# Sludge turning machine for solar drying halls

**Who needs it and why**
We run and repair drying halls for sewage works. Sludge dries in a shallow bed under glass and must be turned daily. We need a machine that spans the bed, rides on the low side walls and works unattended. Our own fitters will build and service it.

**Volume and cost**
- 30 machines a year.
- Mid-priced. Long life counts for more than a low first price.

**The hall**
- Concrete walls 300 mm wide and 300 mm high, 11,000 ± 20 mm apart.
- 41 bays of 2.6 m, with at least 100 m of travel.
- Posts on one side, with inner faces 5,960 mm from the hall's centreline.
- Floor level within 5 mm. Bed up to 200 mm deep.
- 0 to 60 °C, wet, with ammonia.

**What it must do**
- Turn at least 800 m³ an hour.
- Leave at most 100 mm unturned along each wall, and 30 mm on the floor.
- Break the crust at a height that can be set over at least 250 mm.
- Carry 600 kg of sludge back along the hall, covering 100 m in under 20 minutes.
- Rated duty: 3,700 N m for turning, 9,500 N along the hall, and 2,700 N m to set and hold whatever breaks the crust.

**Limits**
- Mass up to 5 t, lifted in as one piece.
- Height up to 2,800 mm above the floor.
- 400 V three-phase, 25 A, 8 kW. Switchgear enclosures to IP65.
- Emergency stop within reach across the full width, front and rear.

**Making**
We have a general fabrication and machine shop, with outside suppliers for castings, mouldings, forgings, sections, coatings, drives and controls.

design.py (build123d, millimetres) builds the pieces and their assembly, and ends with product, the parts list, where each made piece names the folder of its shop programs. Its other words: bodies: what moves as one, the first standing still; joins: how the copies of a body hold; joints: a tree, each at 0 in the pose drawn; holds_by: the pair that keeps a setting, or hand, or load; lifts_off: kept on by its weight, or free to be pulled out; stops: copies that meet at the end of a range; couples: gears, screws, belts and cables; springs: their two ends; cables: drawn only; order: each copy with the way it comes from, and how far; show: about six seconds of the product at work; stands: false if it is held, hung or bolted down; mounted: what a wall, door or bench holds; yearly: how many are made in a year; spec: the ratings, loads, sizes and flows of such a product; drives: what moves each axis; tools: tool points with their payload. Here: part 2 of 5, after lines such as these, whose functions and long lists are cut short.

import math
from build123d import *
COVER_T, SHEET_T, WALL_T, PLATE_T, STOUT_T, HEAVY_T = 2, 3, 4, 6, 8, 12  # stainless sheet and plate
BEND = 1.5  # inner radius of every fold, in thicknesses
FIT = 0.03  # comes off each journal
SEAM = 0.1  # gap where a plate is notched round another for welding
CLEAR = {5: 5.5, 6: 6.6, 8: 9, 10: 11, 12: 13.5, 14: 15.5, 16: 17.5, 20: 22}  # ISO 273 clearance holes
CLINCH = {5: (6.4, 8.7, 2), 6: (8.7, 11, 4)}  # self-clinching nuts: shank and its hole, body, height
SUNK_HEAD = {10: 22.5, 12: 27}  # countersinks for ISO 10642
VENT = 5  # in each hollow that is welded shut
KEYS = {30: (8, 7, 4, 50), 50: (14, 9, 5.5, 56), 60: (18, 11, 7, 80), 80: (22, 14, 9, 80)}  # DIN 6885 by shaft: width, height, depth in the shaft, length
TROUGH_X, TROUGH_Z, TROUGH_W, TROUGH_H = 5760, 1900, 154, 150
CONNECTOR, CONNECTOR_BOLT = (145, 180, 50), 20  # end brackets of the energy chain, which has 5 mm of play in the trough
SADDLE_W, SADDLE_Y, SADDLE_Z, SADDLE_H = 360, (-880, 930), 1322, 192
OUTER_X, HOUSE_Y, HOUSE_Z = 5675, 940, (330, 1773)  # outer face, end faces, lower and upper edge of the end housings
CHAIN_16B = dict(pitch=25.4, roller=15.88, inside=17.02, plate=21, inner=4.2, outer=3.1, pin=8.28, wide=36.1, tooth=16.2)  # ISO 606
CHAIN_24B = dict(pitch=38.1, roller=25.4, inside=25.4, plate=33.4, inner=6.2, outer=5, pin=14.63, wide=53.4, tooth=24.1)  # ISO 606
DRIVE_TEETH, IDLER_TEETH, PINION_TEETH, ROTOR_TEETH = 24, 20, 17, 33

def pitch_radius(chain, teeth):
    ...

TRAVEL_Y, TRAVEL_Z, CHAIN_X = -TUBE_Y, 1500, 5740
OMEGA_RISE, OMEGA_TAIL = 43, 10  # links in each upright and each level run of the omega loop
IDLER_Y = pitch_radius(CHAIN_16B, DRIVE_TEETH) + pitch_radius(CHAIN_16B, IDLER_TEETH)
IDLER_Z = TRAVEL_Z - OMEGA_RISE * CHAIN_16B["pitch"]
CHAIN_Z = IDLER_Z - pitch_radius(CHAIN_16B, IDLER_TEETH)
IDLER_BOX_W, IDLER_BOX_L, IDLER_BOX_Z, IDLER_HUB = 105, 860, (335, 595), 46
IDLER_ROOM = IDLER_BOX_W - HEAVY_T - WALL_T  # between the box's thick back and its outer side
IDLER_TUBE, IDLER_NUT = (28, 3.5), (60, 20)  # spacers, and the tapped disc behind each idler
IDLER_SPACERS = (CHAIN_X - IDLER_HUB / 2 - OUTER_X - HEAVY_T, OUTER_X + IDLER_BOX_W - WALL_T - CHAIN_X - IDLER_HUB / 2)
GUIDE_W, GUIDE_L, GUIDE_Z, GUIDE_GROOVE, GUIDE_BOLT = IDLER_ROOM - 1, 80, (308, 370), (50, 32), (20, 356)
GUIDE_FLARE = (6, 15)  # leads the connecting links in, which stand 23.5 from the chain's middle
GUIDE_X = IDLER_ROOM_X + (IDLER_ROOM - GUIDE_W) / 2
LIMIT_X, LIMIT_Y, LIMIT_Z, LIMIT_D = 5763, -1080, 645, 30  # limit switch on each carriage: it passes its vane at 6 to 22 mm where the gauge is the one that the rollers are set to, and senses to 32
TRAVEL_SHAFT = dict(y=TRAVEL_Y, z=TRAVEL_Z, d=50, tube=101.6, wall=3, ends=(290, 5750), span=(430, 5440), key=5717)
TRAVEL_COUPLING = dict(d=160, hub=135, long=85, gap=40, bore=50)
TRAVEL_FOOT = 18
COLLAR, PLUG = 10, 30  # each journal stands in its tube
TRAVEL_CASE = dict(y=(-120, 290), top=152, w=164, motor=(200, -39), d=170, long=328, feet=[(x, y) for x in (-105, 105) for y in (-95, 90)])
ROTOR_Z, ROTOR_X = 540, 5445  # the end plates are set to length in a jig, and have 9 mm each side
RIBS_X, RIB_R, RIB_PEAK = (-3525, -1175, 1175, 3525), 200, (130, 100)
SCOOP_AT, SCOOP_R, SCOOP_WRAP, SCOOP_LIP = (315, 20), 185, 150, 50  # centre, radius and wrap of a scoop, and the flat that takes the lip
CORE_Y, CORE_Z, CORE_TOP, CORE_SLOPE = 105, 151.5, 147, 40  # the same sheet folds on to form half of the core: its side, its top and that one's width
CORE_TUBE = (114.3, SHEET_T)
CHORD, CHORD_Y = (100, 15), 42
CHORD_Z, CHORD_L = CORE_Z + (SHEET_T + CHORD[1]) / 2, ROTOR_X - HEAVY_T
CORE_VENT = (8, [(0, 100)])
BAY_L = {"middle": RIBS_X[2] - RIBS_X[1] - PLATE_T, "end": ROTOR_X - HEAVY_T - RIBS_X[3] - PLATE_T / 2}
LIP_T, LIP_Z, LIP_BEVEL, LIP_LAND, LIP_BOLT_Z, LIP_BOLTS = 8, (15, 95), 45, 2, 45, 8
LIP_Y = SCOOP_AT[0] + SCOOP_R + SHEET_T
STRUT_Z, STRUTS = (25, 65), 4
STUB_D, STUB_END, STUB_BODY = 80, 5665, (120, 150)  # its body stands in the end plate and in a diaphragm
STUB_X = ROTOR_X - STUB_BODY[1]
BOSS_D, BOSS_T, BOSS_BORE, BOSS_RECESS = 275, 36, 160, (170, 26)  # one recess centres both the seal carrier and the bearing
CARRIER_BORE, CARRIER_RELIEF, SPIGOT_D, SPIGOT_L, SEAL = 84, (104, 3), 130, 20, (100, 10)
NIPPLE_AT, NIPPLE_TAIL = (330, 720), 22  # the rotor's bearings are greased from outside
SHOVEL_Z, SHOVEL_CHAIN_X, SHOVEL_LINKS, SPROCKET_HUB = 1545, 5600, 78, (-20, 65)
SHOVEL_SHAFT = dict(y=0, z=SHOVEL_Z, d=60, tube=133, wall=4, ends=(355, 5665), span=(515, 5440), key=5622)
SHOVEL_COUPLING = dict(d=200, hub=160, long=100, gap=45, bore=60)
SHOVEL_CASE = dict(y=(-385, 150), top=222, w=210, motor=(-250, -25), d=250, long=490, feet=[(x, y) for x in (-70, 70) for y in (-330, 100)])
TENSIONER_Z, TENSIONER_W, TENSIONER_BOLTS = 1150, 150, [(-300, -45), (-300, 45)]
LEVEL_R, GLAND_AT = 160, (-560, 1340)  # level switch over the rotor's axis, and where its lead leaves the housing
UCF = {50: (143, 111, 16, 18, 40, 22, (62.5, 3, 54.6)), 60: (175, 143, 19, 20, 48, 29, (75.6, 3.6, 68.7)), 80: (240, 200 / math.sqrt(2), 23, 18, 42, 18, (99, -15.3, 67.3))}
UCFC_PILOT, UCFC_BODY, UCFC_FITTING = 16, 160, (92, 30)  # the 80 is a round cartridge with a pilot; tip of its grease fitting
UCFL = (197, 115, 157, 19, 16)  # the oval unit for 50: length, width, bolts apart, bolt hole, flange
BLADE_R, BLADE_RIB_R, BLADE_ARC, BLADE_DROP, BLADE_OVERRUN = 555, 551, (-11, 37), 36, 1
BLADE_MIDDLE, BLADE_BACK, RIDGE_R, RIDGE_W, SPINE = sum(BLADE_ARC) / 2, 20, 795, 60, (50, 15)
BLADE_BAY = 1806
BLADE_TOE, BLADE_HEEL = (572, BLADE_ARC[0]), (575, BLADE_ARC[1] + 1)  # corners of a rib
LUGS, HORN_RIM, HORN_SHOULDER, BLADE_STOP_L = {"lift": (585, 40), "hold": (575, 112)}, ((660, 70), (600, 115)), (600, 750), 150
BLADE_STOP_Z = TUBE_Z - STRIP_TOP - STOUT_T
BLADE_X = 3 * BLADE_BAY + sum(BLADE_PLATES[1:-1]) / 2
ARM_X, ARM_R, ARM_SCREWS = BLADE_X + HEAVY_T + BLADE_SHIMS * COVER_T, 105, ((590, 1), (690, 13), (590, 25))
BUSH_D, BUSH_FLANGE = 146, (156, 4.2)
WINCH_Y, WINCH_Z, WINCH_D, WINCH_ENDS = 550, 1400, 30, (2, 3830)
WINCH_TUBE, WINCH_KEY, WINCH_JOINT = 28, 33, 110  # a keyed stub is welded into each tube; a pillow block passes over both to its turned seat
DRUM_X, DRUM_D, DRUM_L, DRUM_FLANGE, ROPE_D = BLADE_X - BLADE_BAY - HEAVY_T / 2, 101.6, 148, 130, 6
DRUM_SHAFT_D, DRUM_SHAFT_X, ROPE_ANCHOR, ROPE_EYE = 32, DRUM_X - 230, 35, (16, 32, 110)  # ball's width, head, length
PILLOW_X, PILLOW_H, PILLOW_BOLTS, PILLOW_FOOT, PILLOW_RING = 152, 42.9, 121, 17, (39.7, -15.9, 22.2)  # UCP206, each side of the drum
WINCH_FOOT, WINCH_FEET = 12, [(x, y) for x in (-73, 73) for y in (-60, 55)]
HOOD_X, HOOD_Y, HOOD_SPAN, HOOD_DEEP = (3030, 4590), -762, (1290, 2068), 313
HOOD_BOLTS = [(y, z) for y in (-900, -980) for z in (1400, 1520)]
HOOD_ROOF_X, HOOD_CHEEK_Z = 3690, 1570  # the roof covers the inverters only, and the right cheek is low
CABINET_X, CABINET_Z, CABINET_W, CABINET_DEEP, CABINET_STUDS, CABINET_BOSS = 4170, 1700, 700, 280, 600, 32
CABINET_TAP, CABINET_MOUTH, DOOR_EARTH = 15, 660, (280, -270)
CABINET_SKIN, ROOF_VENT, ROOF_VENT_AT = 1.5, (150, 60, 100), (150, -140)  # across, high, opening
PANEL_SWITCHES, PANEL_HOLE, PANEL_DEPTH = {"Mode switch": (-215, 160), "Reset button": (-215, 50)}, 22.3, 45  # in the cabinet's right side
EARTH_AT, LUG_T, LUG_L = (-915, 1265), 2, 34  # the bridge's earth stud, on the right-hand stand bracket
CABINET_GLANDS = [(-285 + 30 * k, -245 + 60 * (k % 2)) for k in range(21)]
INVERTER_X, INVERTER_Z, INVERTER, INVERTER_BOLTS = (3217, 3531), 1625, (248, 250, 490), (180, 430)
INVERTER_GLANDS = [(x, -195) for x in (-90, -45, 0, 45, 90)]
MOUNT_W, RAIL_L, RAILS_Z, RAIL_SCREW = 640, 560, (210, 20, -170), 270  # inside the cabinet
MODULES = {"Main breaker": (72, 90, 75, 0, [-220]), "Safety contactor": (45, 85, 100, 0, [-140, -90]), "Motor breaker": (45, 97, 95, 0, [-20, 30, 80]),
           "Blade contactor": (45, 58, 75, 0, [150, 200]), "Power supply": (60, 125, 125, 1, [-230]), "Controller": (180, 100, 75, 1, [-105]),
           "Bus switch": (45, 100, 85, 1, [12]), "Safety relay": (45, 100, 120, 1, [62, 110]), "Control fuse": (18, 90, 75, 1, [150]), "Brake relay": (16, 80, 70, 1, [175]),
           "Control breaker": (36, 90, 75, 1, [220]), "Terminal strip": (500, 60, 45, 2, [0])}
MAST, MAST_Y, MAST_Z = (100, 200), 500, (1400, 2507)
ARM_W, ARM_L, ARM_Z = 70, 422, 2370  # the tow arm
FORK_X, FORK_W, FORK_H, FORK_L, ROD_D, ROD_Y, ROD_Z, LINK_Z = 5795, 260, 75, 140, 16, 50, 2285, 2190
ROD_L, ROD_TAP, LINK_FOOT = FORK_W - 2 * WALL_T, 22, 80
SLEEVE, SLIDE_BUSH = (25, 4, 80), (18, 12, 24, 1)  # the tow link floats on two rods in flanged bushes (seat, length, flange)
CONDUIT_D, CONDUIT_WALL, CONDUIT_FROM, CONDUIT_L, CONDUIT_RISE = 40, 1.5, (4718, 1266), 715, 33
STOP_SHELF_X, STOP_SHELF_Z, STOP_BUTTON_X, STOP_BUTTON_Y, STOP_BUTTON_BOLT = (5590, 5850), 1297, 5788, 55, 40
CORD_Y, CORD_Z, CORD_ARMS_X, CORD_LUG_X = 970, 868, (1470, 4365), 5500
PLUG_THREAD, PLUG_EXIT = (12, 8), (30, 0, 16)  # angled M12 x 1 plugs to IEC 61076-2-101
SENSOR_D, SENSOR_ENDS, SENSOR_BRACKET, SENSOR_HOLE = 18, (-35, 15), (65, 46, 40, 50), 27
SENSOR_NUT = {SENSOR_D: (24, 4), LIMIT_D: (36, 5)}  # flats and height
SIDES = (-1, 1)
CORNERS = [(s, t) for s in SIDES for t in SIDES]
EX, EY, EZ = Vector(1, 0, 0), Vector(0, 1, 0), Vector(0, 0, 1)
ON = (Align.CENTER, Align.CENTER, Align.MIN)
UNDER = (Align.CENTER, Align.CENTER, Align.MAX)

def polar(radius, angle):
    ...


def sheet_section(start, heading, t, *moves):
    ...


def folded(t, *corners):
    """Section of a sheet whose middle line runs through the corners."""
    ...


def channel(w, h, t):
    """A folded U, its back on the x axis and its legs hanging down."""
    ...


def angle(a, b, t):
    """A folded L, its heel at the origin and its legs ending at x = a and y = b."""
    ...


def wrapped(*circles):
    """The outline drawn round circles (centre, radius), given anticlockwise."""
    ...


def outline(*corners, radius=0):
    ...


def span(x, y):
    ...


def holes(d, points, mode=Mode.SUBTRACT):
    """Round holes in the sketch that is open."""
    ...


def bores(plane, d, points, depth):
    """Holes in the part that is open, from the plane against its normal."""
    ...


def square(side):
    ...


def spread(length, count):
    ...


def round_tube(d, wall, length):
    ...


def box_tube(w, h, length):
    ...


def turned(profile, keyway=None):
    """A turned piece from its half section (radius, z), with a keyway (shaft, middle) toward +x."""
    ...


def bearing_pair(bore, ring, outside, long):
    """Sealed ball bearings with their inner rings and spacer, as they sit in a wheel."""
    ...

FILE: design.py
def make_idler_box_back():
    """Thick, as it leads the chain's overhung pull into the housing's outer wall."""
    with BuildPart() as back:
        with BuildSketch(Plane.YZ):
            add(span((-IDLER_BOX_L / 2, IDLER_BOX_L / 2), (IDLER_BOX_Z[0], IDLER_BOX_Z[1] - WALL_T)))
            holes(20.4, [(t * IDLER_Y, IDLER_Z) for t in SIDES])
        extrude(amount=HEAVY_T)
    return back.part


def make_idler_nut():
    """Welded on, so that an idler's bolt comes out from the outside alone."""
    return round_tube(IDLER_NUT[0], (IDLER_NUT[0] - 20) / 2, IDLER_NUT[1])


def make_idler_box_end():
    with BuildPart() as end:
        with BuildSketch(Plane.XZ) as plate:
            Rectangle(IDLER_ROOM, 110, align=(Align.CENTER, Align.MAX))
            chamfer(plate.vertices().group_by(Axis.Y)[-1], BEND * WALL_T + 1)
        extrude(amount=WALL_T / 2, both=True)
    return end.part


def make_long_idler_spacer():
    return round_tube(*IDLER_TUBE, IDLER_SPACERS[0])


def make_short_idler_spacer():
    return round_tube(*IDLER_TUBE, IDLER_SPACERS[1])


GUIDE_TAP = 30  # depth of the guide's two threads
GUIDE_FLANK = [(GUIDE_GROOVE[0] / 2 + x, t * (GUIDE_L / 2 - y)) for t in SIDES for x, y in ((0, GUIDE_FLARE[1]), (GUIDE_FLARE[0], 0))[::t]]


def make_chain_guide():
    with BuildPart() as guide:
        Box(GUIDE_W, GUIDE_L, GUIDE_Z[1] - GUIDE_Z[0], align=ON)
        with BuildSketch():
            add(outline(*[(CHAIN_X - GUIDE_X + s * x, s * y) for s in SIDES for x, y in GUIDE_FLANK]))
        extrude(amount=GUIDE_GROOVE[1], mode=Mode.SUBTRACT)
        bores(Plane.YZ.offset(GUIDE_W / 2), 8, [(t * GUIDE_BOLT[0], GUIDE_BOLT[1] - GUIDE_Z[0]) for t in SIDES], GUIDE_TAP)
    return guide.part


def stop_shelf(side):
    with BuildPart() as shelf:
        with BuildSketch(Plane.YZ.offset(STOP_SHELF_X[0] - STOP_BUTTON_X)):
            add(angle(-100, -115, SHEET_T))
        extrude(amount=STOP_SHELF_X[1] - STOP_SHELF_X[0])
        bores(Plane.XY, CLEAR[6], [(t * STOP_BUTTON_BOLT, -STOP_BUTTON_Y) for t in SIDES], SHEET_T)
        if side < 0:
            mirror(about=Plane.YZ, mode=Mode.REPLACE)
    return shelf.part


def make_stop_shelf_left():
    return stop_shelf(-1)


def make_stop_shelf_right():
    return stop_shelf(1)


def make_cord_lug():
    with BuildPart() as lug:
        with BuildSketch(Plane.YZ) as plate:
            add(outline((HOUSE_Y - CORD_Y, -50), (20, -22), (20, 22), (HOUSE_Y - CORD_Y, 50)))
            fillet(plate.vertices().group_by(Axis.X)[-1], 12)
            holes(CLEAR[10], [(0, 0)])
        extrude(amount=PLATE_T / 2, both=True)
    return lug.part


def make_limit_bracket():
    with BuildPart() as bracket:
        with BuildSketch(Plane.YZ):
            add(span((-LIMIT_D, LIMIT_D), (IDLER_BOX_Z[1] - LIMIT_Z, 0)))
            Circle(LIMIT_D)
            holes(LIMIT_D + 0.5, [(0, 0)])
        extrude(amount=PLATE_T)
    return bracket.part


def make_level_bracket():
    """The switch's axis is z; a web runs back from the face along -z, and folds out into a foot."""
    web, face, wide, foot = SENSOR_BRACKET
    x, back = SHEET_T / 2 - SENSOR_HOLE, SHEET_T / 2 - web
    with BuildPart() as bracket:
        with BuildSketch(Plane.XZ):
            add(folded(SHEET_T, (face - SENSOR_HOLE, -SHEET_T / 2), (x, -SHEET_T / 2), (x, back), (x - foot, back)))
        extrude(amount=wide / 2, both=True)
        bores(Plane.XY, SENSOR_D, [(0, 0)], SHEET_T)
    return bracket.part


def make_mast():
    return box_tube(*MAST, MAST_Z[1] - MAST_Z[0])


def make_mast_cap():
    with BuildPart() as cap:
        with BuildSketch():
            RectangleRounded(*MAST, 2 * SHEET_T)
        extrude(amount=SHEET_T)
    return cap.part


def make_tow_arm():
    return box_tube(ARM_W, ARM_W, ARM_L)


def make_tow_fork():
    with BuildPart() as fork:
        with BuildSketch(Plane.XZ):
            add(channel(FORK_W, FORK_H, WALL_T))
        extrude(amount=FORK_L / 2, both=True)
        bores(Plane.YZ.offset(FORK_W / 2), CLEAR[8], [(t * ROD_Y, ROD_Z - ARM_Z + ARM_W / 2) for t in SIDES], FORK_W)
    return fork.part


def make_tow_rod():
    with BuildPart() as rod:
        Cylinder(ROD_D / 2, ROD_L, align=ON)
        for z in (ROD_TAP, ROD_L):
            bores(Plane.XY.offset(z), 8, [(0, 0)], ROD_TAP)
    return rod.part


def make_tow_link():
    """Its foot lies over the trough, and its upright in the fork's middle."""
    heel = FORK_X - TROUGH_X + WALL_T / 2
    with BuildPart() as link:
        with BuildSketch(Plane.XZ):
            with Locations((heel, 0)):
                add(angle(-LINK_FOOT, ROD_Z - LINK_Z + SLEEVE[0], WALL_T))
        extrude(amount=FORK_L / 2, both=True)
        bores(Plane.YZ.offset(heel), SLEEVE[0] + 2 * SEAM, [(t * ROD_Y, ROD_Z - LINK_Z) for t in SIDES], WALL_T)
        bores(Plane.XY.offset(WALL_T), CLEAR[6], [(0, t * CONNECTOR_BOLT) for t in SIDES], WALL_T)
    return link.part


def make_tow_sleeve():
    """Reamed H7 for the bushes."""
    return round_tube(SLEEVE[0], (SLEEVE[0] - SLIDE_BUSH[0]) / 2, SLEEVE[2])


def make_slide_bush():
    """Its flange seats on z = 0; pressed in, it leaves the rod 0.1."""
    seat, long, flange, t = SLIDE_BUSH
    bore = ROD_D / 2 + 0.05
    return turned([(bore, t - long), (seat / 2 - 0.4, t - long), (seat / 2, t - long + 0.8), (seat / 2, 0), (flange / 2, 0), (flange / 2, t), (bore, t)])


# ---------------------------------------------------------------- Drives
def journal_profile(shaft, long):
    """z runs from the tube's end out to the journal's tip."""
    r, plug, tip = (shaft["d"] - FIT) / 2, shaft["tube"] / 2 - shaft["wall"] - 0.1, long
    return [(0, -PLUG), (plug - 1, -PLUG), (plug, 1 - PLUG), (plug, 0), (shaft["tube"] / 2, 0), (shaft["tube"] / 2, COLLAR), (r + 2, COLLAR), (r, COLLAR + 2), (r, tip - 1), (r - 1, tip), (0, tip)]


def inner_journal(shaft, coupling):
    """Half section and keyway."""
    long = shaft["span"][0] - shaft["ends"][0]
    return journal_profile(shaft, long), (shaft["d"], long - coupling["long"] / 2)


def outer_journal(shaft):
    return journal_profile(shaft, shaft["ends"][1] - shaft["span"][1]), (shaft["d"], shaft["key"] - shaft["span"][1])


def make_travel_inner_journal():
    return turned(*inner_journal(TRAVEL_SHAFT, TRAVEL_COUPLING))


def make_travel_outer_journal():
    return turned(*outer_journal(TRAVEL_SHAFT))


def make_shovel_inner_journal():
    return turned(*inner_journal(SHOVEL_SHAFT, SHOVEL_COUPLING))


def make_shovel_outer_journal():
    return turned(*outer_journal(SHOVEL_SHAFT))


def shaft_tube(shaft):
    return shaft["tube"], shaft["wall"], shaft["span"][1] - shaft["span"][0]


VENT_Z = 100  # from the tube's inner end


def vented_tube(d, wall, length):
    with BuildPart() as tube:
        add(round_tube(d, wall, length))
        bores(Plane.YZ.offset(d / 2), VENT, [(0, VENT_Z)], 2 * wall)
    return tube.part


def make_travel_shaft_tube():
    return vented_tube(*shaft_tube(TRAVEL_SHAFT))


def make_shovel_shaft_tube():
    return vented_tube(*shaft_tube(SHOVEL_SHAFT))


def make_key(shaft):
    wide, high, deep, long = KEYS[shaft]
    with BuildPart() as key:
        with BuildSketch():
            SlotOverall(long - 0.04, wide - 0.02)
        extrude(amount=high)
    return key.part


def key_top(shaft):
    return shaft / 2 - KEYS[shaft][2] + KEYS[shaft][1]


def keyed_bore(shaft, screw_z, hub):
    """Bore, keyway toward +x and an M10 set screw's thread over the key, in the part that is open."""
    Cylinder(shaft / 2, 400, mode=Mode.SUBTRACT)
    Box(key_top(shaft) + 0.3, KEYS[shaft][0], 400, align=(Align.MIN, Align.CENTER, Align.CENTER), mode=Mode.SUBTRACT)
    if hub:
        bores(Plane.YZ.offset(hub / 2), 10, [(0, screw_z)], hub / 2 - shaft / 2)


def spider_lobes(coupling):
    return [polar(0.39 * coupling["d"], 36 * k) for k in range(10)], 0.19 * coupling["d"]


def make_coupling_hub(coupling):
    """The jaws stand on z = 0, the hub lies below."""
    r, (lobes, lobe) = coupling["d"] / 2, spider_lobes(coupling)
    with BuildPart() as hub:
        with BuildSketch():
            for k in range(5):
                add(outline((0, 0), polar(1.2 * r, 72 * k + 2), polar(1.2 * r, 72 * k + 34)))
            Circle(r, mode=Mode.INTERSECT)
            Circle(0.65 * r + 0.1, mode=Mode.SUBTRACT)
            holes(lobe + 0.1, lobes)
        extrude(amount=coupling["gap"] - 5)
        Cylinder(r, 0.4 * coupling["long"], align=UNDER)
        Cylinder(coupling["hub"] / 2, coupling["long"], align=UNDER)
        keyed_bore(coupling["bore"], -0.6 * coupling["long"], coupling["hub"])
    return hub.part


def make_coupling_spider(coupling):
    lobes, lobe = spider_lobes(coupling)
    with BuildPart() as spider:
        with BuildSketch():
            Circle(0.325 * coupling["d"])
            holes(lobe, lobes, Mode.ADD)
            Circle(coupling["bore"] / 2 + 10, mode=Mode.SUBTRACT)
        extrude(amount=coupling["gap"] / 2 - 0.2, both=True)
    return spider.part


def sprocket(chain, teeth):
    """ISO 606 teeth about z = 0, a gap toward +x."""
    p, seat, flank = pitch_radius(chain, teeth), 0.505 * chain["roller"], 0.12 * chain["roller"] * (teeth + 2)
    tips, lean = p + 0.36 * chain["roller"], 70 - 45 / teeth
    start, centre = Vector(p, 0) + Vector(polar(seat, 180 - lean)), Vector(p, 0) + Vector(polar(seat + flank, 180 - lean))
    turn = math.atan2(centre.Y, centre.X) - math.acos((centre.length ** 2 + tips ** 2 - flank ** 2) / (2 * centre.length * tips))
    tip = Vector(polar(tips, math.degrees(turn)))
    with BuildPart() as wheel:
        with BuildSketch():
            with BuildLine():
                for k in range(teeth):
                    a, b, c, d, e = [Vector(x, y).rotate(Axis.Z, 360 * k / teeth) for x, y in ((tip.X, -tip.Y), (start.X, -start.Y), (p - seat, 0), (start.X, start.Y), (tip.X, tip.Y))]
                    Line(a, b)
                    ThreePointArc(b, c, d)
                    Polyline(d, e, a.rotate(Axis.Z, 360 / teeth))
            make_face()
        extrude(amount=chain["tooth"] / 2, both=True)
    return wheel.part


def hub_sprocket(chain, teeth, bore, hub, ends, screw_z):
    with BuildPart() as wheel:
        add(sprocket(chain, teeth))
        with Locations((0, 0, ends[0])):
            Cylinder(hub / 2, ends[1] - ends[0], align=ON)
        keyed_bore(bore, screw_z, hub)
    return wheel.part


HUBS = {"Drive sprocket": (50, 95, (-54, 8.1), -34), "Shovel pinion": (60, 110, SPROCKET_HUB, 42), "Rotor sprocket": (80, 140, SPROCKET_HUB, 42)}  # bore, hub, ends, set screw


def make_drive_sprocket():
    return hub_sprocket(CHAIN_16B, DRIVE_TEETH, *HUBS["Drive sprocket"])


def make_shovel_pinion():
    return hub_sprocket(CHAIN_24B, PINION_TEETH, *HUBS["Shovel pinion"])


def make_rotor_sprocket():
    with BuildPart() as wheel:
        add(hub_sprocket(CHAIN_24B, ROTOR_TEETH, *HUBS["Rotor sprocket"]))
        bores(Plane.XY.offset(CHAIN_24B["tooth"] / 2), 12, [(t * LEVEL_R, 0) for t in SIDES], CHAIN_24B["tooth"])  # two bolt heads flag the level positions
    return wheel.part


def make_idler():
    with BuildPart() as idler:
        add(sprocket(CHAIN_16B, IDLER_TEETH))
        Cylinder(47.5, IDLER_HUB - 4)
        Cylinder(36, IDLER_HUB, mode=Mode.SUBTRACT)
    return idler.part


def make_idler_bearing():
    return bearing_pair(20.1, 32, 72, IDLER_HUB)


def roller_chain(chain, pins):
    """Inner and outer links in turn, from pin to pin."""
    ends, pitch, links = [(-chain["pitch"] / 2, 0), (chain["pitch"] / 2, 0)], chain["pitch"], []
    for face, t in ((chain["inside"] / 2, chain["inner"]), (chain["inside"] / 2 + chain["inner"] + 0.1, chain["outer"])):
        with BuildPart() as link:
            with BuildSketch(Plane.XY.offset(face), Plane.XY.offset(-face - t)):
                SlotCenterToCenter(pitch, chain["plate"])
            extrude(amount=t)
            with Locations(*ends):
                if links:
                    Cylinder(chain["pin"] / 2, chain["wide"])
                else:
                    Cylinder(chain["roller"] / 2, chain["inside"])
                    Cylinder(chain["pin"] / 2 + 0.15, chain["wide"], mode=Mode.SUBTRACT)
        links.append(link.part.solid())
    places = [Location((a + b) / 2, (0, 0, math.degrees(math.atan2(b.Y - a.Y, b.X - a.X)))) for a, b in zip(pins, pins[1:])]
    return Part(Compound([links[k % 2].moved(place) for k, place in enumerate(places)]).wrapped)


def make_omega_loop():
    """The stretch of the long chain that lies in the carriage: under an idler, over the drive sprocket (the origin), under the other idler."""
    drive, idler, pitch = pitch_radius(CHAIN_16B, DRIVE_TEETH), pitch_radius(CHAIN_16B, IDLER_TEETH), CHAIN_16B["pitch"]
    half = [Vector(polar(drive, 90 - 360 * k / DRIVE_TEETH)) for k in range(DRIVE_TEETH // 4)]
    half += [Vector(drive, -k * pitch) for k in range(OMEGA_RISE)]
    half += [Vector(IDLER_Y, IDLER_Z - TRAVEL_Z) + Vector(polar(idler, 180 + 360 * k / IDLER_TEETH)) for k in range(IDLER_TEETH // 4)]
    half += [Vector(IDLER_Y + k * pitch, CHAIN_Z - TRAVEL_Z) for k in range(OMEGA_TAIL + 1)]
    return roller_chain(CHAIN_16B, [Vector(-pin.X, pin.Y) for pin in half[:0:-1]] + half)


PINION_R, WHEEL_R = pitch_radius(CHAIN_24B, PINION_TEETH), pitch_radius(CHAIN_24B, ROTOR_TEETH)
CHAIN_LEAN = math.degrees(math.asin((WHEEL_R - PINION_R) / (SHOVEL_Z - ROTOR_Z)))


def make_shovel_chain():
    """About the rotor's axis, the pinion above it."""
    top, wrap, half = Vector(0, SHOVEL_Z - ROTOR_Z), (90 - CHAIN_LEAN) / 360 * PINION_TEETH, []
    run = top.Y * math.cos(math.radians(CHAIN_LEAN)) / CHAIN_24B["pitch"]
    for k in range(SHOVEL_LINKS // 2 + 1):
        if k < wrap:
            half.append(top + Vector(polar(PINION_R, 90 - 360 * k / PINION_TEETH)))
        elif k < wrap + run:
            half.append(top + Vector(polar(PINION_R, CHAIN_LEAN)) + Vector(polar((k - wrap) * CHAIN_24B["pitch"], CHAIN_LEAN - 90)))
        else:
            half.append(Vector(polar(WHEEL_R, 360 * (SHOVEL_LINKS // 2 - k) / ROTOR_TEETH - 90)))
    return roller_chain(CHAIN_24B, half + [Vector(-pin.X, pin.Y) for pin in half[-2::-1]])


# Back of the front run at the tensioner's height
SLACK_Y = -(WHEEL_R + CHAIN_24B["plate"] / 2 + 0.1 - (TENSIONER_Z - ROTOR_Z) * math.sin(math.radians(CHAIN_LEAN))) / math.cos(math.radians(CHAIN_LEAN))


def make_tensioner_body():
    """Holds the spring that presses the shoe; tapped in both end faces."""
    with BuildPart() as body:
        with BuildSketch(Plane.YZ):
            add(span((SLACK_Y - 160, SLACK_Y - 35), (-70, 70)))
        extrude(amount=TENSIONER_W / 2, both=True)
        for x in (TENSIONER_W / 2, 25 - TENSIONER_W / 2):
            bores(Plane.YZ.offset(x), 12, TENSIONER_BOLTS, 25)
    return body.part


def make_tensioner_shoe():
    rise = 60 * math.tan(math.radians(CHAIN_LEAN))
    with BuildPart() as shoe:
        with BuildSketch(Plane.YZ):
            add(outline((SLACK_Y - 35, -90), (SLACK_Y - rise - 14, -90), (SLACK_Y - rise, -60), (SLACK_Y + rise, 60), (SLACK_Y + rise - 10, 90), (SLACK_Y - 35, 90)))
        extrude(amount=28, both=True)
    return shoe.part


def make_flange_unit(bore):
    side, bolts, hole, flange, high, middle, (ring, start, end) = UCF[bore]
    with BuildPart() as housing:
        with BuildSketch():
            RectangleRounded(side, side, (side - bolts) / 2)
            holes(hole, square(bolts))
        extrude(amount=flange)
        with Locations((0, 0, flange)):
            Cone(0.42 * side, 0.37 * side, high - flange, align=ON)
        with Locations(Pos(0, 0, (flange + high) / 2) * Rot(0, 90, 0)):  # grease nipple
            Cylinder(3.5, 0.42 * side + 10, align=ON)
        Cylinder(ring / 2 + 0.05, high, align=ON, mode=Mode.SUBTRACT)
        with Locations((0, 0, high)):  # the seal lies deep
            Cylinder(0.3 * side, 8, mode=Mode.SUBTRACT)
    return housing.part


def make_oval_unit():
    """UCFL210; its bolts lie along x."""
    (long, wide, bolts, hole, flange), high, ring = UCFL, UCF[50][4], UCF[50][6][0]
    with BuildPart() as housing:
        with BuildSketch():
            ear = (long - bolts) / 2
            add(wrapped(((bolts / 2, 0), ear), ((0, 0), wide / 2), ((-bolts / 2, 0), ear), ((0, 0), wide / 2)))
            holes(hole, [(s * bolts / 2, 0) for s in SIDES])
        extrude(amount=flange)
        with Locations((0, 0, flange)):
            Cone(0.49 * wide, 0.46 * wide, high - flange, align=ON)
        with Locations(Pos(0, 0, (flange + high) / 2) * Rot(0, 0, 45) * Rot(0, 90, 0)):  # grease nipple
            Cylinder(3.5, wide / 2 + 10, align=ON)
        Cylinder(ring / 2 + 0.05, high, align=ON, mode=Mode.SUBTRACT)
        with Locations((0, 0, high)):  # the seal lies deep
            Cylinder(0.37 * wide, 8, mode=Mode.SUBTRACT)
    return housing.part


def make_cartridge_unit():
    """UCFC216; its pilot, h8, lies below z = 0."""
    (d, bolts, hole, flange, high, _, (ring, _, _)), pilot = UCF[STUB_D], (BOSS_RECESS[0] - FIT) / 2
    with BuildPart() as housing:
        add(turned([(ring / 2 + 0.05, -UCFC_PILOT), (pilot - 1, -UCFC_PILOT), (pilot, 1 - UCFC_PILOT), (pilot, 0), (d / 2, 0), (d / 2, flange), (UCFC_BODY / 2, flange),
                    (UCFC_BODY / 2 - 4, high), (0.26 * d, high), (0.26 * d, high - 4), (ring / 2 + 0.05, high - 4)]))
        bores(Plane.XY.offset(flange), hole, square(bolts), flange)
        with BuildSketch(Plane.XZ.offset(-UCFC_FITTING[0])):
            holes(10, [(0, UCFC_FITTING[1])], Mode.ADD)
        extrude(amount=20)
    return housing.part


def make_grease_nipple():
    """DIN 71412 head on a bulkhead fitting; the line is pushed into its tail."""
    with BuildPart() as nipple:
        add(turned([(0, -NIPPLE_TAIL), (4.2, -NIPPLE_TAIL), (4.2, -8), (5, -8), (5, 0), (2.5, 0), (2.5, 8), (3.25, 9.5), (2, 12), (0, 12)]))
        with BuildSketch():
            RegularPolygon(7, 6, major_radius=False)
        extrude(amount=5)
    return nipple.part


def make_inner_ring(bore, ring, start, end, screw):
    with BuildPart() as piece:
        add(turned([(bore / 2 + 1, start), (ring / 2, start), (ring / 2, end), (bore / 2 + 1, end), (bore / 2, end - 1), (bore / 2, start + 1)]))
        bores(Plane.YZ.offset(ring / 2), screw, [(0, end - screw / 2 - 2)], ring / 2)
    return piece.part


def make_pillow_block():
    """UCP206 about its bore, which lies along z; the foot is toward -x."""
    with BuildPart() as block:
        with BuildSketch():
            Circle(41)
            add(outline((0, -41), (0, 41), (-PILLOW_H, 46), (-PILLOW_H, -46)))
        extrude(amount=14, both=True)
        with BuildSketch(Plane.YZ.offset(-PILLOW_H)):
            RectangleRounded(165, 48, 14)
            with Locations(*[(t * PILLOW_BOLTS / 2, 0) for t in SIDES]):
                SlotOverall(21, 17, mode=Mode.SUBTRACT)
        extrude(amount=PILLOW_FOOT)
        with Locations(Rot(0, 0, 40) * Rot(0, 90, 0)):  # grease nipple
            Cylinder(3, 48, align=ON)
        Cylinder(PILLOW_RING[0] / 2 + 0.05, 48, mode=Mode.SUBTRACT)
    return block.part


def motor_on(case, side):
    return Plane((side * case["w"] / 2, *case["motor"]), (0, 0, 1), (side, 0, 0)), case["d"], case["long"], side


# Each motor on its gear unit: flange, diameter, length, and the side of the terminal box that takes the gland
MOTORS = {"Travel": motor_on(TRAVEL_CASE, -1), "Shovel": motor_on(SHOVEL_CASE, 1), "Blade": (Plane((0, -90, 0), (0, 0, 1), (0, -1, 0)), 120, 240, -1)}


def motor_ports(name):
    """Place and outward way of the gland, and of the encoder's socket."""
    flange, d, long, side = MOTORS[name]
    return (flange.from_local_coords((0.58 * d, side * d / 4, 0.28 * long)), flange.y_dir * side), (flange.from_local_coords((0, 0, long)), flange.z_dir)


def motor(name):
    """Brake motor along +z from its flange: finned housing, terminal box, and the cowl over fan, brake and encoder."""
    flange, d, long, _ = MOTORS[name]
    with BuildPart() as body:
        Cylinder(d / 2 + 2, 0.06 * long, align=ON)
        with BuildSketch():
            Circle(0.43 * d)
            with PolarLocations(0.43 * d, 20):
                Rectangle(0.13 * d, 0.03 * d)
        extrude(amount=0.6 * long)
        with Locations((0, 0, 0.58 * long)):
            Cylinder(d / 2, 0.42 * long, align=ON)
        fillet(body.edges().group_by(Axis.Z)[-1], 0.1 * d)
        with Locations((0.5 * d, 0, 0.28 * long)):
            Box(0.42 * d, 0.5 * d, 0.26 * long)
        with Locations((0, 0, long)):
            Cylinder(PLUG_THREAD[0] / 2, PLUG_THREAD[1], align=ON)
    return flange.location * body.part


def gland_hole(at, way):
    """An M20 x 1.5 entry in the part that is open."""
    bores(Plane(origin=at, z_dir=way), 20, [(0, 0)], 10)


def gear_motor(name, case, shaft):
    """Parallel-shaft gear motor about its output axis, x; the motor stands out to one side."""
    foot = SADDLE_Z - shaft["z"]
    with BuildPart() as unit:
        for inset, half in ((6, case["w"] / 2), (0, case["w"] / 2 - 18)):
            with BuildSketch(Plane.YZ):
                add(outline(*[(y, z) for y, z in ((case["y"][0] + inset, foot), (case["y"][1] - inset, foot), (case["y"][1] - inset, case["top"] - inset), (case["y"][0] + inset, case["top"] - inset))], radius=20))
            extrude(amount=half, both=True)
        Cylinder(1.2 * shaft["d"], case["w"] + 40, rotation=(0, 90, 0))
        with BuildSketch(Plane.YZ):  # cover screws
            low, high = foot + 45, case["top"] - 30
            holes(18, [(y, low + (high - low) * k / 4) for y in (case["y"][0] + 30, case["y"][1] - 30) for k in range(5)], Mode.ADD)
        extrude(amount=case["w"] / 2 + 8, both=True)
        add(motor(name))
        gland_hole(*motor_ports(name)[0])
        Cylinder(shaft["d"] / 2 + 0.05, 2 * case["w"], rotation=(0, 90, 0), mode=Mode.SUBTRACT)
    return unit.part


def make_travel_gear_motor():
    foot = Plane.XY.offset(SADDLE_Z - TRAVEL_Z)
    with BuildPart() as unit:
        add(gear_motor("Travel", TRAVEL_CASE, TRAVEL_SHAFT))
        with BuildSketch(foot):
            RectangleRounded(250, 228, 12)
        extrude(amount=TRAVEL_FOOT)
        bores(foot.offset(TRAVEL_FOOT), CLEAR[12], TRAVEL_CASE["feet"], TRAVEL_FOOT)
    return unit.part


def make_shovel_gear_motor():
    with BuildPart() as unit:
        add(gear_motor("Shovel", SHOVEL_CASE, SHOVEL_SHAFT))
        bores(Plane.XY.offset(SADDLE_Z - SHOVEL_Z + 35), 16, SHOVEL_CASE["feet"], 35)
    return unit.part


def make_output_shaft(shaft, coupling):
    end = shaft["ends"][0] - coupling["gap"]
    with BuildPart() as output:
        r = (shaft["d"] - FIT) / 2
        add(turned([(0, 0), (r, 0), (r, end - 1), (r - 1, end), (0, end)], (shaft["d"], end - coupling["long"] / 2)))
        mirror(about=Plane.XY)
    return output.part


def make_blade_gear_motor():
    foot = Plane.XY.offset(SADDLE_Z - WINCH_Z)
    with BuildPart() as unit:
        with BuildSketch(Plane.YZ):
            add(outline((-90, foot.origin.Z), (80, foot.origin.Z), (80, 80), (-90, 80), radius=15))
        extrude(amount=55, both=True)
        with BuildSketch(foot):
            RectangleRounded(180, 155, 10)
        extrude(amount=WINCH_FOOT)
        bores(foot.offset(WINCH_FOOT), CLEAR[10], WINCH_FEET, WINCH_FOOT)
        add(motor("Blade"))
        gland_hole(*motor_ports("Blade")[0])
        Cylinder(25.05, 110, rotation=(0, 90, 0), mode=Mode.SUBTRACT)
    return unit.part


def make_blade_output():
    with BuildPart() as output:
        Cylinder(25, 130)
        keyed_bore(WINCH_D, 0, 0)
        Cylinder(24, 2 * WINCH_ENDS[0])  # both shafts stop on this web
    return output.part


# ---------------------------------------------------------------- Shovel
def core_corners():
    """Along the middle of one sheet: where the scoop's flank turns upright, both ends of the top, and where the slope meets the other flank."""
    foot, way = Vector(SCOOP_AT) + Vector(polar(SCOOP_R + SHEET_T / 2, -SCOOP_WRAP)), Vector(polar(1, -90 - SCOOP_WRAP))
    ridge, slope, across = Vector(CORE_Y - CORE_TOP, CORE_Z), Vector(polar(1, 180 + CORE_SLOPE)), Vector(polar(1, -SCOOP_WRAP))
    return foot, [foot + way * ((CORE_Y - foot.X) / way.X), Vector(CORE_Y, CORE_Z), ridge, ridge - slope * ((foot + ridge).dot(across) / slope.dot(across))]


def scoop_moves():
    """From the lip round the scoop, up the core's side and over its top, to end on the other sheet's flank."""
    (foot, corners), folds = core_corners(), (SCOOP_WRAP - 180, 90, CORE_SLOPE)
    skew = math.radians(sum(folds) - 90)
    setback = [0, *((BEND + 0.5) * SHEET_T * math.tan(math.radians(abs(fold) / 2)) for fold in folds), (SHEET_T / 2 * (1 + math.sin(skew)) + SEAM) / math.cos(skew)]
    flats = [(b - a).length - setback[k] - setback[k + 1] for k, (a, b) in enumerate(zip([foot, *corners], corners))]
    moves = [SCOOP_LIP, (-SCOOP_WRAP, SCOOP_R), flats[0]]
    for fold, flat in zip(folds, flats[1:]):
        moves += [(fold, BEND * SHEET_T), flat]
    return (LIP_Y - SHEET_T / 2, SCOOP_AT[1] + SCOOP_LIP), moves


def scoop(length):
    start, moves = scoop_moves()
    with BuildPart() as sheet:
        with BuildSketch(Plane.YZ):
            add(sheet_section(start, -90, SHEET_T, *moves))
        extrude(amount=length / 2, both=True)
        bores(Plane.XZ.offset(SHEET_T - LIP_Y), CLEAR[10], [(x, LIP_BOLT_Z) for x in spread(length, LIP_BOLTS)], SHEET_T)
    return sheet.part


def make_middle_scoop():
    return scoop(BAY_L["middle"])


def make_end_scoop():
    return scoop(BAY_L["end"])


def wear_lip(length):
    """Lies on its outer face; the bevel takes the edge along y = 0 down to its land."""
    wide, run = LIP_Z[1] - LIP_Z[0], (LIP_T - LIP_LAND) / math.tan(math.radians(LIP_BEVEL))
    with BuildPart() as lip:
        with BuildSketch(Plane.YZ):
            add(outline((0, 0), (wide, 0), (wide, LIP_T), (run, LIP_T), (0, LIP_LAND)))
        extrude(amount=length / 2 - 6, both=True)
        with Locations(*[Location((x, LIP_Z[1] - LIP_BOLT_Z, 0), (180, 0, 0)) for x in spread(length, LIP_BOLTS)]):
            CounterSinkHole(CLEAR[10] / 2, SUNK_HEAD[10] / 2, counter_sink_angle=90)
    return lip.part


def make_middle_lip():
    return wear_lip(BAY_L["middle"])


def make_end_lip():
    return wear_lip(BAY_L["end"])


def make_strut():
    """Ties the lip to the core across the scoop's mouth."""
    with BuildPart() as strut:
        with BuildSketch(Plane.YZ):
            add(span((CORE_Y + SHEET_T / 2, LIP_Y - SHEET_T), STRUT_Z))
        extrude(amount=PLATE_T / 2, both=True)
    return strut.part


def rotor_rib(t, openings, chords=()):
    with BuildPart() as rib:
        with BuildSketch(Plane.YZ):
            add(wrapped((SCOOP_AT, RIB_R), ((0, RIB_PEAK[0]), RIB_PEAK[1]), ((-SCOOP_AT[0], -SCOOP_AT[1]), RIB_R), ((0, -RIB_PEAK[0]), RIB_PEAK[1])))
            for d, points in [*openings, CORE_VENT]:
                holes(d, points)
            for at in chords:
                with Locations(at):
                    Rectangle(CHORD[0] + 2 * SEAM, CHORD[1] + 2 * SEAM, mode=Mode.SUBTRACT)
        extrude(amount=t / 2, both=True)
    return rib.part


SCOOP_CENTRES = [(t * SCOOP_AT[0], t * SCOOP_AT[1]) for t in SIDES]


def make_rotor_rib():
    return rotor_rib(PLATE_T, [(2 * SCOOP_R - 60, SCOOP_CENTRES), (CORE_TUBE[0] + 2 * SEAM, [(0, 0)])], [(t * CHORD_Y, t * CHORD_Z) for t in SIDES])


def make_rotor_end():
    return rotor_rib(HEAVY_T, [(STUB_BODY[0] + 2 * SEAM, [(0, 0)])])


def make_rotor_diaphragm():
    """Fills the core, so that it and the end plate take the stub's moment as two forces in their own planes."""
    corners = [t * corner for t in (1, -1) for corner in core_corners()[1]]
    inward = [EZ.cross(b - a).normalized() for a, b in zip(corners[-1:] + corners, corners)]
    with BuildPart() as diaphragm:
        with BuildSketch(Plane.YZ):
            add(outline(*[corner + (a + b) * ((SHEET_T / 2 + SEAM) / (1 + a.dot(b))) for corner, a, b in zip(corners, inward, inward[1:] + inward)], radius=2 * SHEET_T))
            holes(STUB_BODY[0] + 2 * SEAM, [(0, 0)])
            holes(*CORE_VENT)
        extrude(amount=HEAVY_T / 2, both=True)
    return diaphragm.part


def make_core_tube():
    return vented_tube(*CORE_TUBE, STUB_X)


def flat_bar(section, length):
    with BuildPart() as bar:
        Box(*section, length, align=ON)
    return bar.part


def make_rotor_chord():
    return flat_bar(CHORD, CHORD_L)


STUB_L, STUB_PLUG = STUB_END - STUB_X, CORE_TUBE[0] / 2 - CORE_TUBE[1] - 0.1  # z counts from the core tube's end
STUB = ([(0, -PLUG), (STUB_PLUG - 1, -PLUG), (STUB_PLUG, 1 - PLUG), (STUB_PLUG, 0), (STUB_BODY[0] / 2, 0), (STUB_BODY[0] / 2, STUB_BODY[1] - 1), (STUB_BODY[0] / 2 - 1, STUB_BODY[1]),
         (STUB_D / 2 + 2, STUB_BODY[1]), ((STUB_D - FIT) / 2, STUB_BODY[1] + 2), ((STUB_D - FIT) / 2, STUB_L - 2), (STUB_D / 2 - 1, STUB_L), (0, STUB_L)],
        (STUB_D, SHOVEL_SHAFT["key"] - STUB_X))


def make_rotor_stub():
    return turned(*STUB)


# The boss carries the rotor's bearing, and the carrier in it the seal and the blade's pivot; +z points to the rotor
# With the rotor propped and the bearing off, carrier, seal and blade bush come out through the service window
RECESS_Z = BOSS_RECESS[1] - BOSS_T
BOSS_PROFILE = [(BOSS_RECESS[0] / 2 + 0.5, -BOSS_T), (BOSS_RECESS[0] / 2, 0.5 - BOSS_T), (BOSS_RECESS[0] / 2, RECESS_Z), (BOSS_BORE / 2 + 1, RECESS_Z), (BOSS_BORE / 2, RECESS_Z + 1),
                (BOSS_BORE / 2, 0), (BOSS_D / 2, 0), (BOSS_D / 2, -BOSS_T)]
PILOT_R, RIM_R, RIM_Z = BOSS_BORE / 2 - 0.5, BOSS_RECESS[0] / 2 - 0.05, UCFC_PILOT - BOSS_T  # the bearing's pilot clamps the carrier's rim
CARRIER_OUTSIDE = [(SPIGOT_D / 2 - 1, SPIGOT_L), (SPIGOT_D / 2, SPIGOT_L - 1), (SPIGOT_D / 2, 0), (PILOT_R - 1, 0), (PILOT_R, -1), (PILOT_R, RECESS_Z), (RIM_R, RECESS_Z), (RIM_R, RIM_Z)]

CARRIER_INSIDE = [(SEAL[0] / 2 + 0.5, SPIGOT_L), (SEAL[0] / 2, SPIGOT_L - 0.5), (SEAL[0] / 2, SPIGOT_L - SEAL[1] - 1), (CARRIER_BORE / 2, SPIGOT_L - SEAL[1] - 1), (CARRIER_BORE / 2, RIM_Z + CARRIER_RELIEF[1]),
                  (CARRIER_RELIEF[0] / 2, RIM_Z + CARRIER_RELIEF[1]), (CARRIER_RELIEF[0] / 2, RIM_Z)]


def make_bearing_boss():
    with BuildPart() as boss:
        add(turned(BOSS_PROFILE))
        bores(Plane.XY, 20, square(UCF[80][1]), BOSS_T)
    return boss.part


def make_seal_carrier():
    return turned(CARRIER_OUTSIDE + CARRIER_INSIDE[::-1])


def make_shaft_seal():
    """As sold: 0.3 over its seat, and its lips 0.6 under the shaft."""
    outer, inner, wide = SEAL[0] / 2 + 0.15, STUB_D / 2 - 0.3, SEAL[1]
    return turned([(outer, 0), (outer, wide), (inner, wide), (inner, wide - 1.5), (inner + 2, wide - 4), (inner, 2), (inner + 3, 1), (inner + 4, wide - 3), (outer - 2, wide - 3), (outer - 2, 0)])


# ---------------------------------------------------------------- Blade
def make_blade_skin():
    with BuildPart() as skin:
        with BuildSketch(Plane.YZ):
            edge = 50  # the breaking edge stays flat
            turn = BLADE_ARC[0] + math.degrees(edge / BLADE_R)
            start = Vector(polar(BLADE_R + SHEET_T / 2, turn)) + Vector(polar(edge, turn - 90))
            add(sheet_section(start, turn + 90, SHEET_T, edge, (BLADE_ARC[1] - turn, BLADE_R)))
        extrude(amount=BLADE_BAY / 2, both=True)
    return skin.part


def ridge(radius, across):
    """A point so far out along the blade's middle line, and so far across it."""
    return Vector(radius, across).rotate(Axis.Z, BLADE_MIDDLE)


def make_blade_back():
    low, high = [polar(BLADE_R + SHEET_T + 0.9, BLADE_MIDDLE + t * BLADE_BACK) for t in SIDES]
    with BuildPart() as back:
        with BuildSketch(Plane.YZ):
            add(folded(COVER_T, low, *[ridge(RIDGE_R - COVER_T / 2, t * RIDGE_W / 2) for t in SIDES], high))
        extrude(amount=BLADE_BAY / 2, both=True)
    return back.part


SPINE_L = BLADE_X + HEAVY_T
RIB_CORNERS = [(0, 0), polar(*BLADE_TOE), *[ridge(RIDGE_R, t * (RIDGE_W / 2 + 10)) for t in SIDES]]


def make_blade_spine():
    return flat_bar(SPINE, SPINE_L)


def blade_rib(t, openings, rim=None):
    with BuildPart() as rib:
        with BuildSketch(Plane.YZ):
            add(rim or outline(*RIB_CORNERS, polar(*BLADE_HEEL), radius=8))
            holes(2 * BLADE_RIB_R, [(0, 0)])
            for d, points in openings:
                holes(d, [polar(*point) for point in points])
        extrude(amount=t / 2, both=True)
    return rib.part


RIB_WINDOW = (110, [(650, BLADE_MIDDLE)])


def make_blade_rib():
    return blade_rib(PLATE_T, [RIB_WINDOW])


def make_blade_horn():
    inner, outer = [Vector(y, BLADE_STOP_Z - ROTOR_Z).rotate(Axis.Z, -BLADE_OVERRUN) for y in HORN_SHOULDER]
    middle, tip = [polar(*point) for point in HORN_RIM]
    with BuildSketch() as rim:
        with BuildLine():
            Polyline(tip, *RIB_CORNERS, outer, inner)
            ThreePointArc(inner, middle, tip)
        make_face()
        fillet(rim.vertices(), 8)
    return blade_rib(HEAVY_T, [RIB_WINDOW, (CLEAR[12], LUGS.values())], rim.sketch)


def make_blade_end():
    return blade_rib(HEAVY_T, [(12, ARM_SCREWS)])


def make_blade_shim():
    with BuildPart() as shim:
        with BuildSketch(Plane.YZ):
            add(wrapped(*[(polar(*screw), 25) for screw in ARM_SCREWS]))
            holes(CLEAR[12], [polar(*screw) for screw in ARM_SCREWS])
        extrude(amount=COVER_T / 2, both=True)
    return shim.part


def blade_arm(side):
    with BuildPart() as arm:
        with BuildSketch(Plane.YZ):
            add(wrapped(((0, 0), ARM_R), *[(polar(*screw), 32) for screw in ARM_SCREWS]))
            holes(BUSH_D + 0.3, [(0, 0)])
            add(wrapped((polar(190, BLADE_MIDDLE), 55), (polar(450, BLADE_MIDDLE), 70)), mode=Mode.SUBTRACT)
        extrude(amount=HEAVY_T)
        with Locations(Plane.YZ.offset(HEAVY_T)):
            with Locations(*[polar(*screw) for screw in ARM_SCREWS]):
                CounterSinkHole(CLEAR[12] / 2, SUNK_HEAD[12] / 2, counter_sink_angle=90)
        if side < 0:
            mirror(about=Plane.YZ, mode=Mode.REPLACE)
    return arm.part


def make_blade_arm_left():
    return blade_arm(-1)


def make_blade_arm_right():
    return blade_arm(1)


BUSH_L = HEAVY_T + BUSH_FLANGE[1]  # z counts from the flange's face, toward the rotor
BUSH_PROFILE = [(SPIGOT_D / 2 + 0.2, 0), (BUSH_FLANGE[0] / 2, 0), (BUSH_FLANGE[0] / 2, BUSH_FLANGE[1]), (BUSH_D / 2, BUSH_FLANGE[1]), (BUSH_D / 2, BUSH_L - 1), (BUSH_D / 2 - 1, BUSH_L),
                (SPIGOT_D / 2 + 0.7, BUSH_L), (SPIGOT_D / 2 + 0.2, BUSH_L - 0.5)]


def make_blade_bush():
    return turned(BUSH_PROFILE)


WINCH_L, WINCH_STUB_L = DRUM_SHAFT_X - WINCH_JOINT, WINCH_JOINT - WINCH_ENDS[0]
WINCH_PLUG, WINCH_SEAT = WINCH_TUBE / 2 - WALL_T - 0.1, (WINCH_D - FIT) / 2
WINCH_STUB = ([(0, -PLUG), (WINCH_PLUG - 1, -PLUG), (WINCH_PLUG, 1 - PLUG), (WINCH_PLUG, 0), (WINCH_SEAT, 0), (WINCH_SEAT, WINCH_STUB_L - 1), (WINCH_D / 2 - 1, WINCH_STUB_L), (0, WINCH_STUB_L)],
              (WINCH_D, WINCH_JOINT - WINCH_KEY))
DRUM_SHAFT_L, DRUM_SEAT = WINCH_ENDS[1] - DRUM_SHAFT_X, [DRUM_X - DRUM_SHAFT_X + s * (DRUM_L / 2 + 2 * PLATE_T) for s in SIDES]
DRUM_SHAFT = [*WINCH_STUB[0][:5], (WINCH_SEAT, DRUM_SEAT[0] - 1), (DRUM_SHAFT_D / 2, DRUM_SEAT[0]), (DRUM_SHAFT_D / 2, DRUM_SEAT[1]), (WINCH_SEAT, DRUM_SEAT[1] + 1),
              (WINCH_SEAT, DRUM_SHAFT_L - 1), (WINCH_D / 2 - 1, DRUM_SHAFT_L), (0, DRUM_SHAFT_L)]


def make_winch_shaft():
    return round_tube(WINCH_TUBE, WALL_T, WINCH_L)


def make_winch_stub():
    return turned(*WINCH_STUB)


def make_drum_shaft():
    return turned(DRUM_SHAFT)


ROPE_HOLE = (ROPE_D + 1, [DRUM_L / 2 + s * ROPE_ANCHOR for s in SIDES])  # they take the ropes' swaged ends


def make_drum_barrel():
    with BuildPart() as barrel:
        add(round_tube(DRUM_D, SHEET_T, DRUM_L))
        bores(Plane.YZ.offset(DRUM_D / 2), ROPE_HOLE[0], [(0, z) for z in ROPE_HOLE[1]], 10)
    return barrel.part


def make_drum_flange():
    with BuildPart() as flange:
        with BuildSketch():
            Circle(DRUM_FLANGE / 2)
            holes(DRUM_SHAFT_D + 2 * SEAM, [(0, 0)])
            holes(22, [(33, 0)])  # the rope's end is reached through here
        extrude(amount=PLATE_T)
    return flange.part


ROPE_R = (DRUM_D + ROPE_D) / 2
ROPES = {"lift": (1, 3), "hold": (-1, 2)}  # the side of the horn and the way round the drum, and the full turns on it


def rope_run(name):
    """The lug, the angle that the rope is wound through from the drum's top, and its way from the lug to the drum."""
    (side, turns), lug = ROPES[name], Vector(polar(*LUGS[name])) + Vector(0, ROTOR_Z)
    run = lug - Vector(WINCH_Y, WINCH_Z)
    leaves = math.degrees(math.atan2(run.Y, run.X) - side * math.acos(ROPE_R / run.length))
    return lug, 360 * turns + side * (leaves - 90) % 360, Vector(0, *polar(1, leaves - side * 90))


def make_rope_eye():
    """Rod end on a threaded swage terminal, which sets the rope's length; the rope leaves along z."""
    ball, head, long = ROPE_EYE
    with BuildPart() as eye:
        add(turned([(0, 10), (6, 10), (6, long - 4), (4.5, long), (0, long)]))
        with BuildSketch(Plane.YZ):
            Circle(head / 2)
        extrude(amount=6, both=True)
        Cylinder(8, ball, rotation=(0, 90, 0))
        bores(Plane.YZ.offset(ball / 2), 12.1, [(0, 0)], ball)
    return eye.part


# ---------------------------------------------------------------- Electrics
def make_hood():
    """Back panel, side cheeks and roof for the switchgear; the origin lies behind its top edge."""
    wide, high, relief = HOOD_X[1] - HOOD_X[0], HOOD_SPAN[1] - HOOD_SPAN[0], 12
    middle, top = sum(HOOD_X) / 2, HOOD_SPAN[1]
    with BuildPart() as hood:
        with BuildSketch(Plane.XY.offset(-high)):
            add(channel(wide, HOOD_DEEP - 25, SHEET_T))
        extrude(amount=high - relief)
        with Locations((wide / 2, 0, HOOD_CHEEK_Z - top)):
            Box(2 * relief, 2 * HOOD_DEEP, high, align=ON, mode=Mode.SUBTRACT)
        with BuildSketch(Plane.YZ.offset(relief - wide / 2)):
            add(angle(-HOOD_DEEP, -2 * relief, SHEET_T))
        extrude(amount=HOOD_ROOF_X - HOOD_X[0] - relief)
        bores(Plane.YZ.offset(wide / 2), CLEAR[10], [(y - HOOD_Y, z - top) for y, z in HOOD_BOLTS], wide)
        bores(Plane.XZ.offset(SHEET_T), CLEAR[8], [(x - middle, z - top) for x, z in PANEL_BOLTS], SHEET_T)
    return hood.part


PANEL_BOLTS = [(CABINET_X + x, CABINET_Z + z) for x, z in square(CABINET_STUDS)] + [(x + s * INVERTER_BOLTS[0] / 2, INVERTER_Z + t * INVERTER_BOLTS[1] / 2) for x in INVERTER_X for s, t in CORNERS]
BACK = (Align.CENTER, Align.MAX, Align.CENTER)


def make_cabinet():
    with BuildPart() as cabinet:
        Box(CABINET_W, CABINET_DEEP, CABINET_W, align=BACK)
        fillet(cabinet.edges().filter_by(Axis.Y), 4)
        with Locations((0, -CABINET_SKIN, 1.25)):
            Box(CABINET_W - 2 * CABINET_SKIN, CABINET_DEEP - 2 * CABINET_SKIN, CABINET_W - 5.5, align=BACK, mode=Mode.SUBTRACT)
        with Locations((0, -CABINET_DEEP, 0)):  # the rim that the door's seal bears on
            Box(CABINET_MOUTH + 16, 12, CABINET_MOUTH + 16, align=BACK)
            Box(CABINET_MOUTH, 30, CABINET_MOUTH, mode=Mode.SUBTRACT)
        with BuildSketch(Plane.XZ):
            holes(24, square(CABINET_STUDS), Mode.ADD)
        extrude(amount=CABINET_BOSS)
        for face in (CABINET_BOSS, CABINET_TAP):  # blind from both sides
            bores(Plane.XZ.offset(face), 8, square(CABINET_STUDS), CABINET_TAP)
        bores(Plane.XY.offset(4 - CABINET_W / 2), 20, CABINET_GLANDS, 4)
        bores(Plane.XY.offset(CABINET_W / 2), ROOF_VENT[2], [ROOF_VENT_AT], CABINET_SKIN)
        bores(Plane.YZ.offset(CABINET_W / 2), PANEL_HOLE, PANEL_SWITCHES.values(), CABINET_SKIN)
    return cabinet.part


def make_roof_vent():
    d, high, opening = ROOF_VENT
    with BuildPart() as vent:
        add(turned([(opening / 2, 0), (opening / 2 + 8, 0), (opening / 2 + 8, high - 34), (d / 2, high - 34), (d / 2, high - 14), (d / 2 - 20, high), (0, high), (0, high - 4), (opening / 2, high - 4)]))
        with Locations((0, 0, high - 44)):  # air slots under the cowl
            with PolarLocations(opening / 2, 8):
                Box(24, 28, 10, align=ON, mode=Mode.SUBTRACT)
    return vent.part


def panel_switch():
    """Bezel and threaded barrel for a 22 mm hole; its contacts lie in the barrel"""
    return turned([(0, -PANEL_DEPTH), (10, -PANEL_DEPTH), (10, -16), (11, -16), (11, 0), (15, 0), (15, 8), (14, 9), (0, 9)])


def make_mode_switch():
    with BuildPart() as switch:
        add(panel_switch())
        Cylinder(9.5, 16, align=ON)
        with BuildSketch(Plane.XZ):  # the key
            with Locations((0, 28)):
                RectangleRounded(22, 28, 6)
        extrude(amount=1.2, both=True)
    return switch.part


def make_reset_button():
    with BuildPart() as button:
        add(panel_switch())
        Cylinder(11, 14, align=ON)
    return button.part


def make_panel_nut():
    return round_tube(30, 4, 5)


def make_cabinet_door():
    with BuildPart() as door:
        with Locations((0, -CABINET_DEEP, 0)):
            Box(CABINET_W, 20, CABINET_W, align=BACK)
        fillet(door.edges().filter_by(Axis.Y), 4)
        with Locations((0, -CABINET_DEEP, 0)):
            Box(CABINET_W - 4, 18, CABINET_W - 4, align=BACK, mode=Mode.SUBTRACT)
        with BuildSketch(Plane.XZ.offset(CABINET_DEEP + 20)):  # quarter-turn locks
            holes(28, [(-290, t * 240) for t in SIDES], Mode.ADD)
        extrude(amount=5)
        with Locations(*[(CABINET_W / 2 + 4, -CABINET_DEEP - 8, t * 240) for t in SIDES]):  # hinges
            Cylinder(6, 60)
        with BuildSketch(Plane.XZ.offset(CABINET_DEEP + 18)):  # earth stud
            holes(8, [DOOR_EARTH], Mode.ADD)
        extrude(amount=-16)
    return door.part


def make_door_seal():
    """The rim squeezes it from 9 to 6."""
    with BuildPart() as seal:
        with BuildSketch(Plane.XZ.offset(CABINET_DEEP + 18)):
            Rectangle(CABINET_MOUTH + 24, CABINET_MOUTH + 24)
            Rectangle(CABINET_MOUTH - 8, CABINET_MOUTH - 8, mode=Mode.SUBTRACT)
        extrude(amount=-9)
    return seal.part


def make_earth_lug():
    with BuildPart() as lug:
        with BuildSketch():
            Circle(8)
            add(span((0, 16), (-4, 4)))
            holes(8.4, [(0, 0)])
        extrude(amount=LUG_T)
        with BuildSketch(Plane.YZ.offset(14)):
            holes(9, [(0, 4.6)], Mode.ADD)
        extrude(amount=LUG_L - 14)
    return lug.part


RAIL_SCREWS = [(s * RAIL_SCREW, z) for s in SIDES for z in RAILS_Z]


def make_mounting_plate():
    with BuildPart() as plate:
        with BuildSketch(Plane.XZ):
            RectangleRounded(MOUNT_W, MOUNT_W, 6)
            holes(CLEAR[8], square(CABINET_STUDS))
            holes(CLINCH[5][0], RAIL_SCREWS)
        extrude(amount=SHEET_T)
    return plate.part


def make_din_rail():
    """EN 60715 top-hat rail, 35 x 7.5."""
    half = [(0, 13.5), (-6.5, 13.5), (-6.5, 17.5), (-7.5, 17.5), (-7.5, 12.5), (-1, 12.5)]
    with BuildPart() as rail:
        with BuildSketch(Plane.YZ):
            add(outline(*half, *[(y, -z) for y, z in half[::-1]]))
        extrude(amount=RAIL_L / 2, both=True)
        bores(Plane.XZ.offset(1), CLEAR[5], [(s * RAIL_SCREW, 0) for s in SIDES], 1)
    return rail.part


def make_module(name):
    """A device for the top-hat rail: stepped front, and a foot that hooks behind the rail's lips."""
    wide, high, deep = MODULES[name][:3]
    half = [(-7.5, 17.6), (-6.4, 17.6), (-6.4, 17), (-4, 17.6), (-4, high / 2), (-0.7 * deep, high / 2), (-0.7 * deep, 22), (-deep, 22)]
    with BuildPart() as module:
        with BuildSketch(Plane.YZ):
            add(outline(*half, *[(y, -z) for y, z in half[::-1]]))
        extrude(amount=wide / 2, both=True)
    return module.part


def make_inverter():
    wide, deep, high = INVERTER
    with BuildPart() as inverter:
        Box(wide, deep, high, align=BACK)
        fillet(inverter.edges().filter_by(Axis.Z).group_by(Axis.Y)[0], 6)
        with Locations(*[(x, -20, 0) for x in spread(150, 8)]):  # heat sink
            Box(10, 70, high, align=BACK, mode=Mode.SUBTRACT)
        bores(Plane.XZ.offset(16), 8, [(s * INVERTER_BOLTS[0] / 2, t * INVERTER_BOLTS[1] / 2) for s, t in CORNERS], 16)
        bores(Plane.XY.offset(10 - high / 2), 20, INVERTER_GLANDS, 10)
    return inverter.part


def make_inverter_keypad():
    wide, deep, high = INVERTER
    with BuildPart() as keypad:
        with Locations((46 - wide / 2, -deep, 0)):
            Box(72, 4, high - 20, align=BACK)
        with BuildSketch(Plane.XZ.offset(deep + 4)):
            with Locations((46 - wide / 2, 110)):
                RectangleRounded(56, 40, 4)
            holes(16, [(46 - wide / 2 + s * 15, z) for s in SIDES for z in (55, 30, 5)], Mode.ADD)
        extrude(amount=2)
    return keypad.part


def make_gland():
    with BuildPart() as gland:
        add(turned([(6.8, -8), (10, -8), (10, 0), (11, 0), (11, 21), (8.5, 25), (6.8, 25)]))
        with BuildSketch(Plane.XY, Plane.XY.offset(9)):
            RegularPolygon(12, 6, major_radius=False)
            Circle(8, mode=Mode.SUBTRACT)
        extrude(amount=6)
    return gland.part


def make_sensor(d):
    """Threaded barrel with its lock nut on z = 0; it looks along -z."""
    with BuildPart() as sensor:
        with Locations((0, 0, SENSOR_ENDS[1])):
            Cylinder(d / 2, SENSOR_ENDS[1] - SENSOR_ENDS[0], align=UNDER)
            Cylinder(PLUG_THREAD[0] / 2, PLUG_THREAD[1], align=ON)
        with BuildSketch():
            RegularPolygon(SENSOR_NUT[d][0] / 2, 6, major_radius=False)
        extrude(amount=SENSOR_NUT[d][1])
    return sensor.part


def make_switch_nut():
    with BuildPart() as nut:
        with BuildSketch():
            RegularPolygon(SENSOR_NUT[LIMIT_D][0] / 2, 6, major_radius=False)
            Circle(LIMIT_D / 2, mode=Mode.SUBTRACT)
        extrude(amount=SENSOR_NUT[LIMIT_D][1])
    return nut.part


def make_plug():
    with BuildPart() as plug:
        Cylinder(7.5, 24, align=ON)
        fillet(plug.edges().group_by(Axis.Z)[-1], 2)
        with BuildSketch(Plane.YZ):
            holes(10, [PLUG_EXIT[1:]], Mode.ADD)
        extrude(amount=PLUG_EXIT[0])
        Cylinder(PLUG_THREAD[0] / 2, PLUG_THREAD[1] + 1, align=ON, mode=Mode.SUBTRACT)
    return plug.part


def make_conduit_bush():
    """Pushed into the conduit's end, which lies on z = 0; a barb holds it."""
    r, bore = CONDUIT_D / 2, CONDUIT_D / 2 - CONDUIT_WALL
    return turned([(r - 5, -20), (bore - 1, -20), (bore + 0.5, -12), (bore, -12), (bore, 0), (r, 0), (r, 30), (r - 3, 30), (r - 5, 26)])
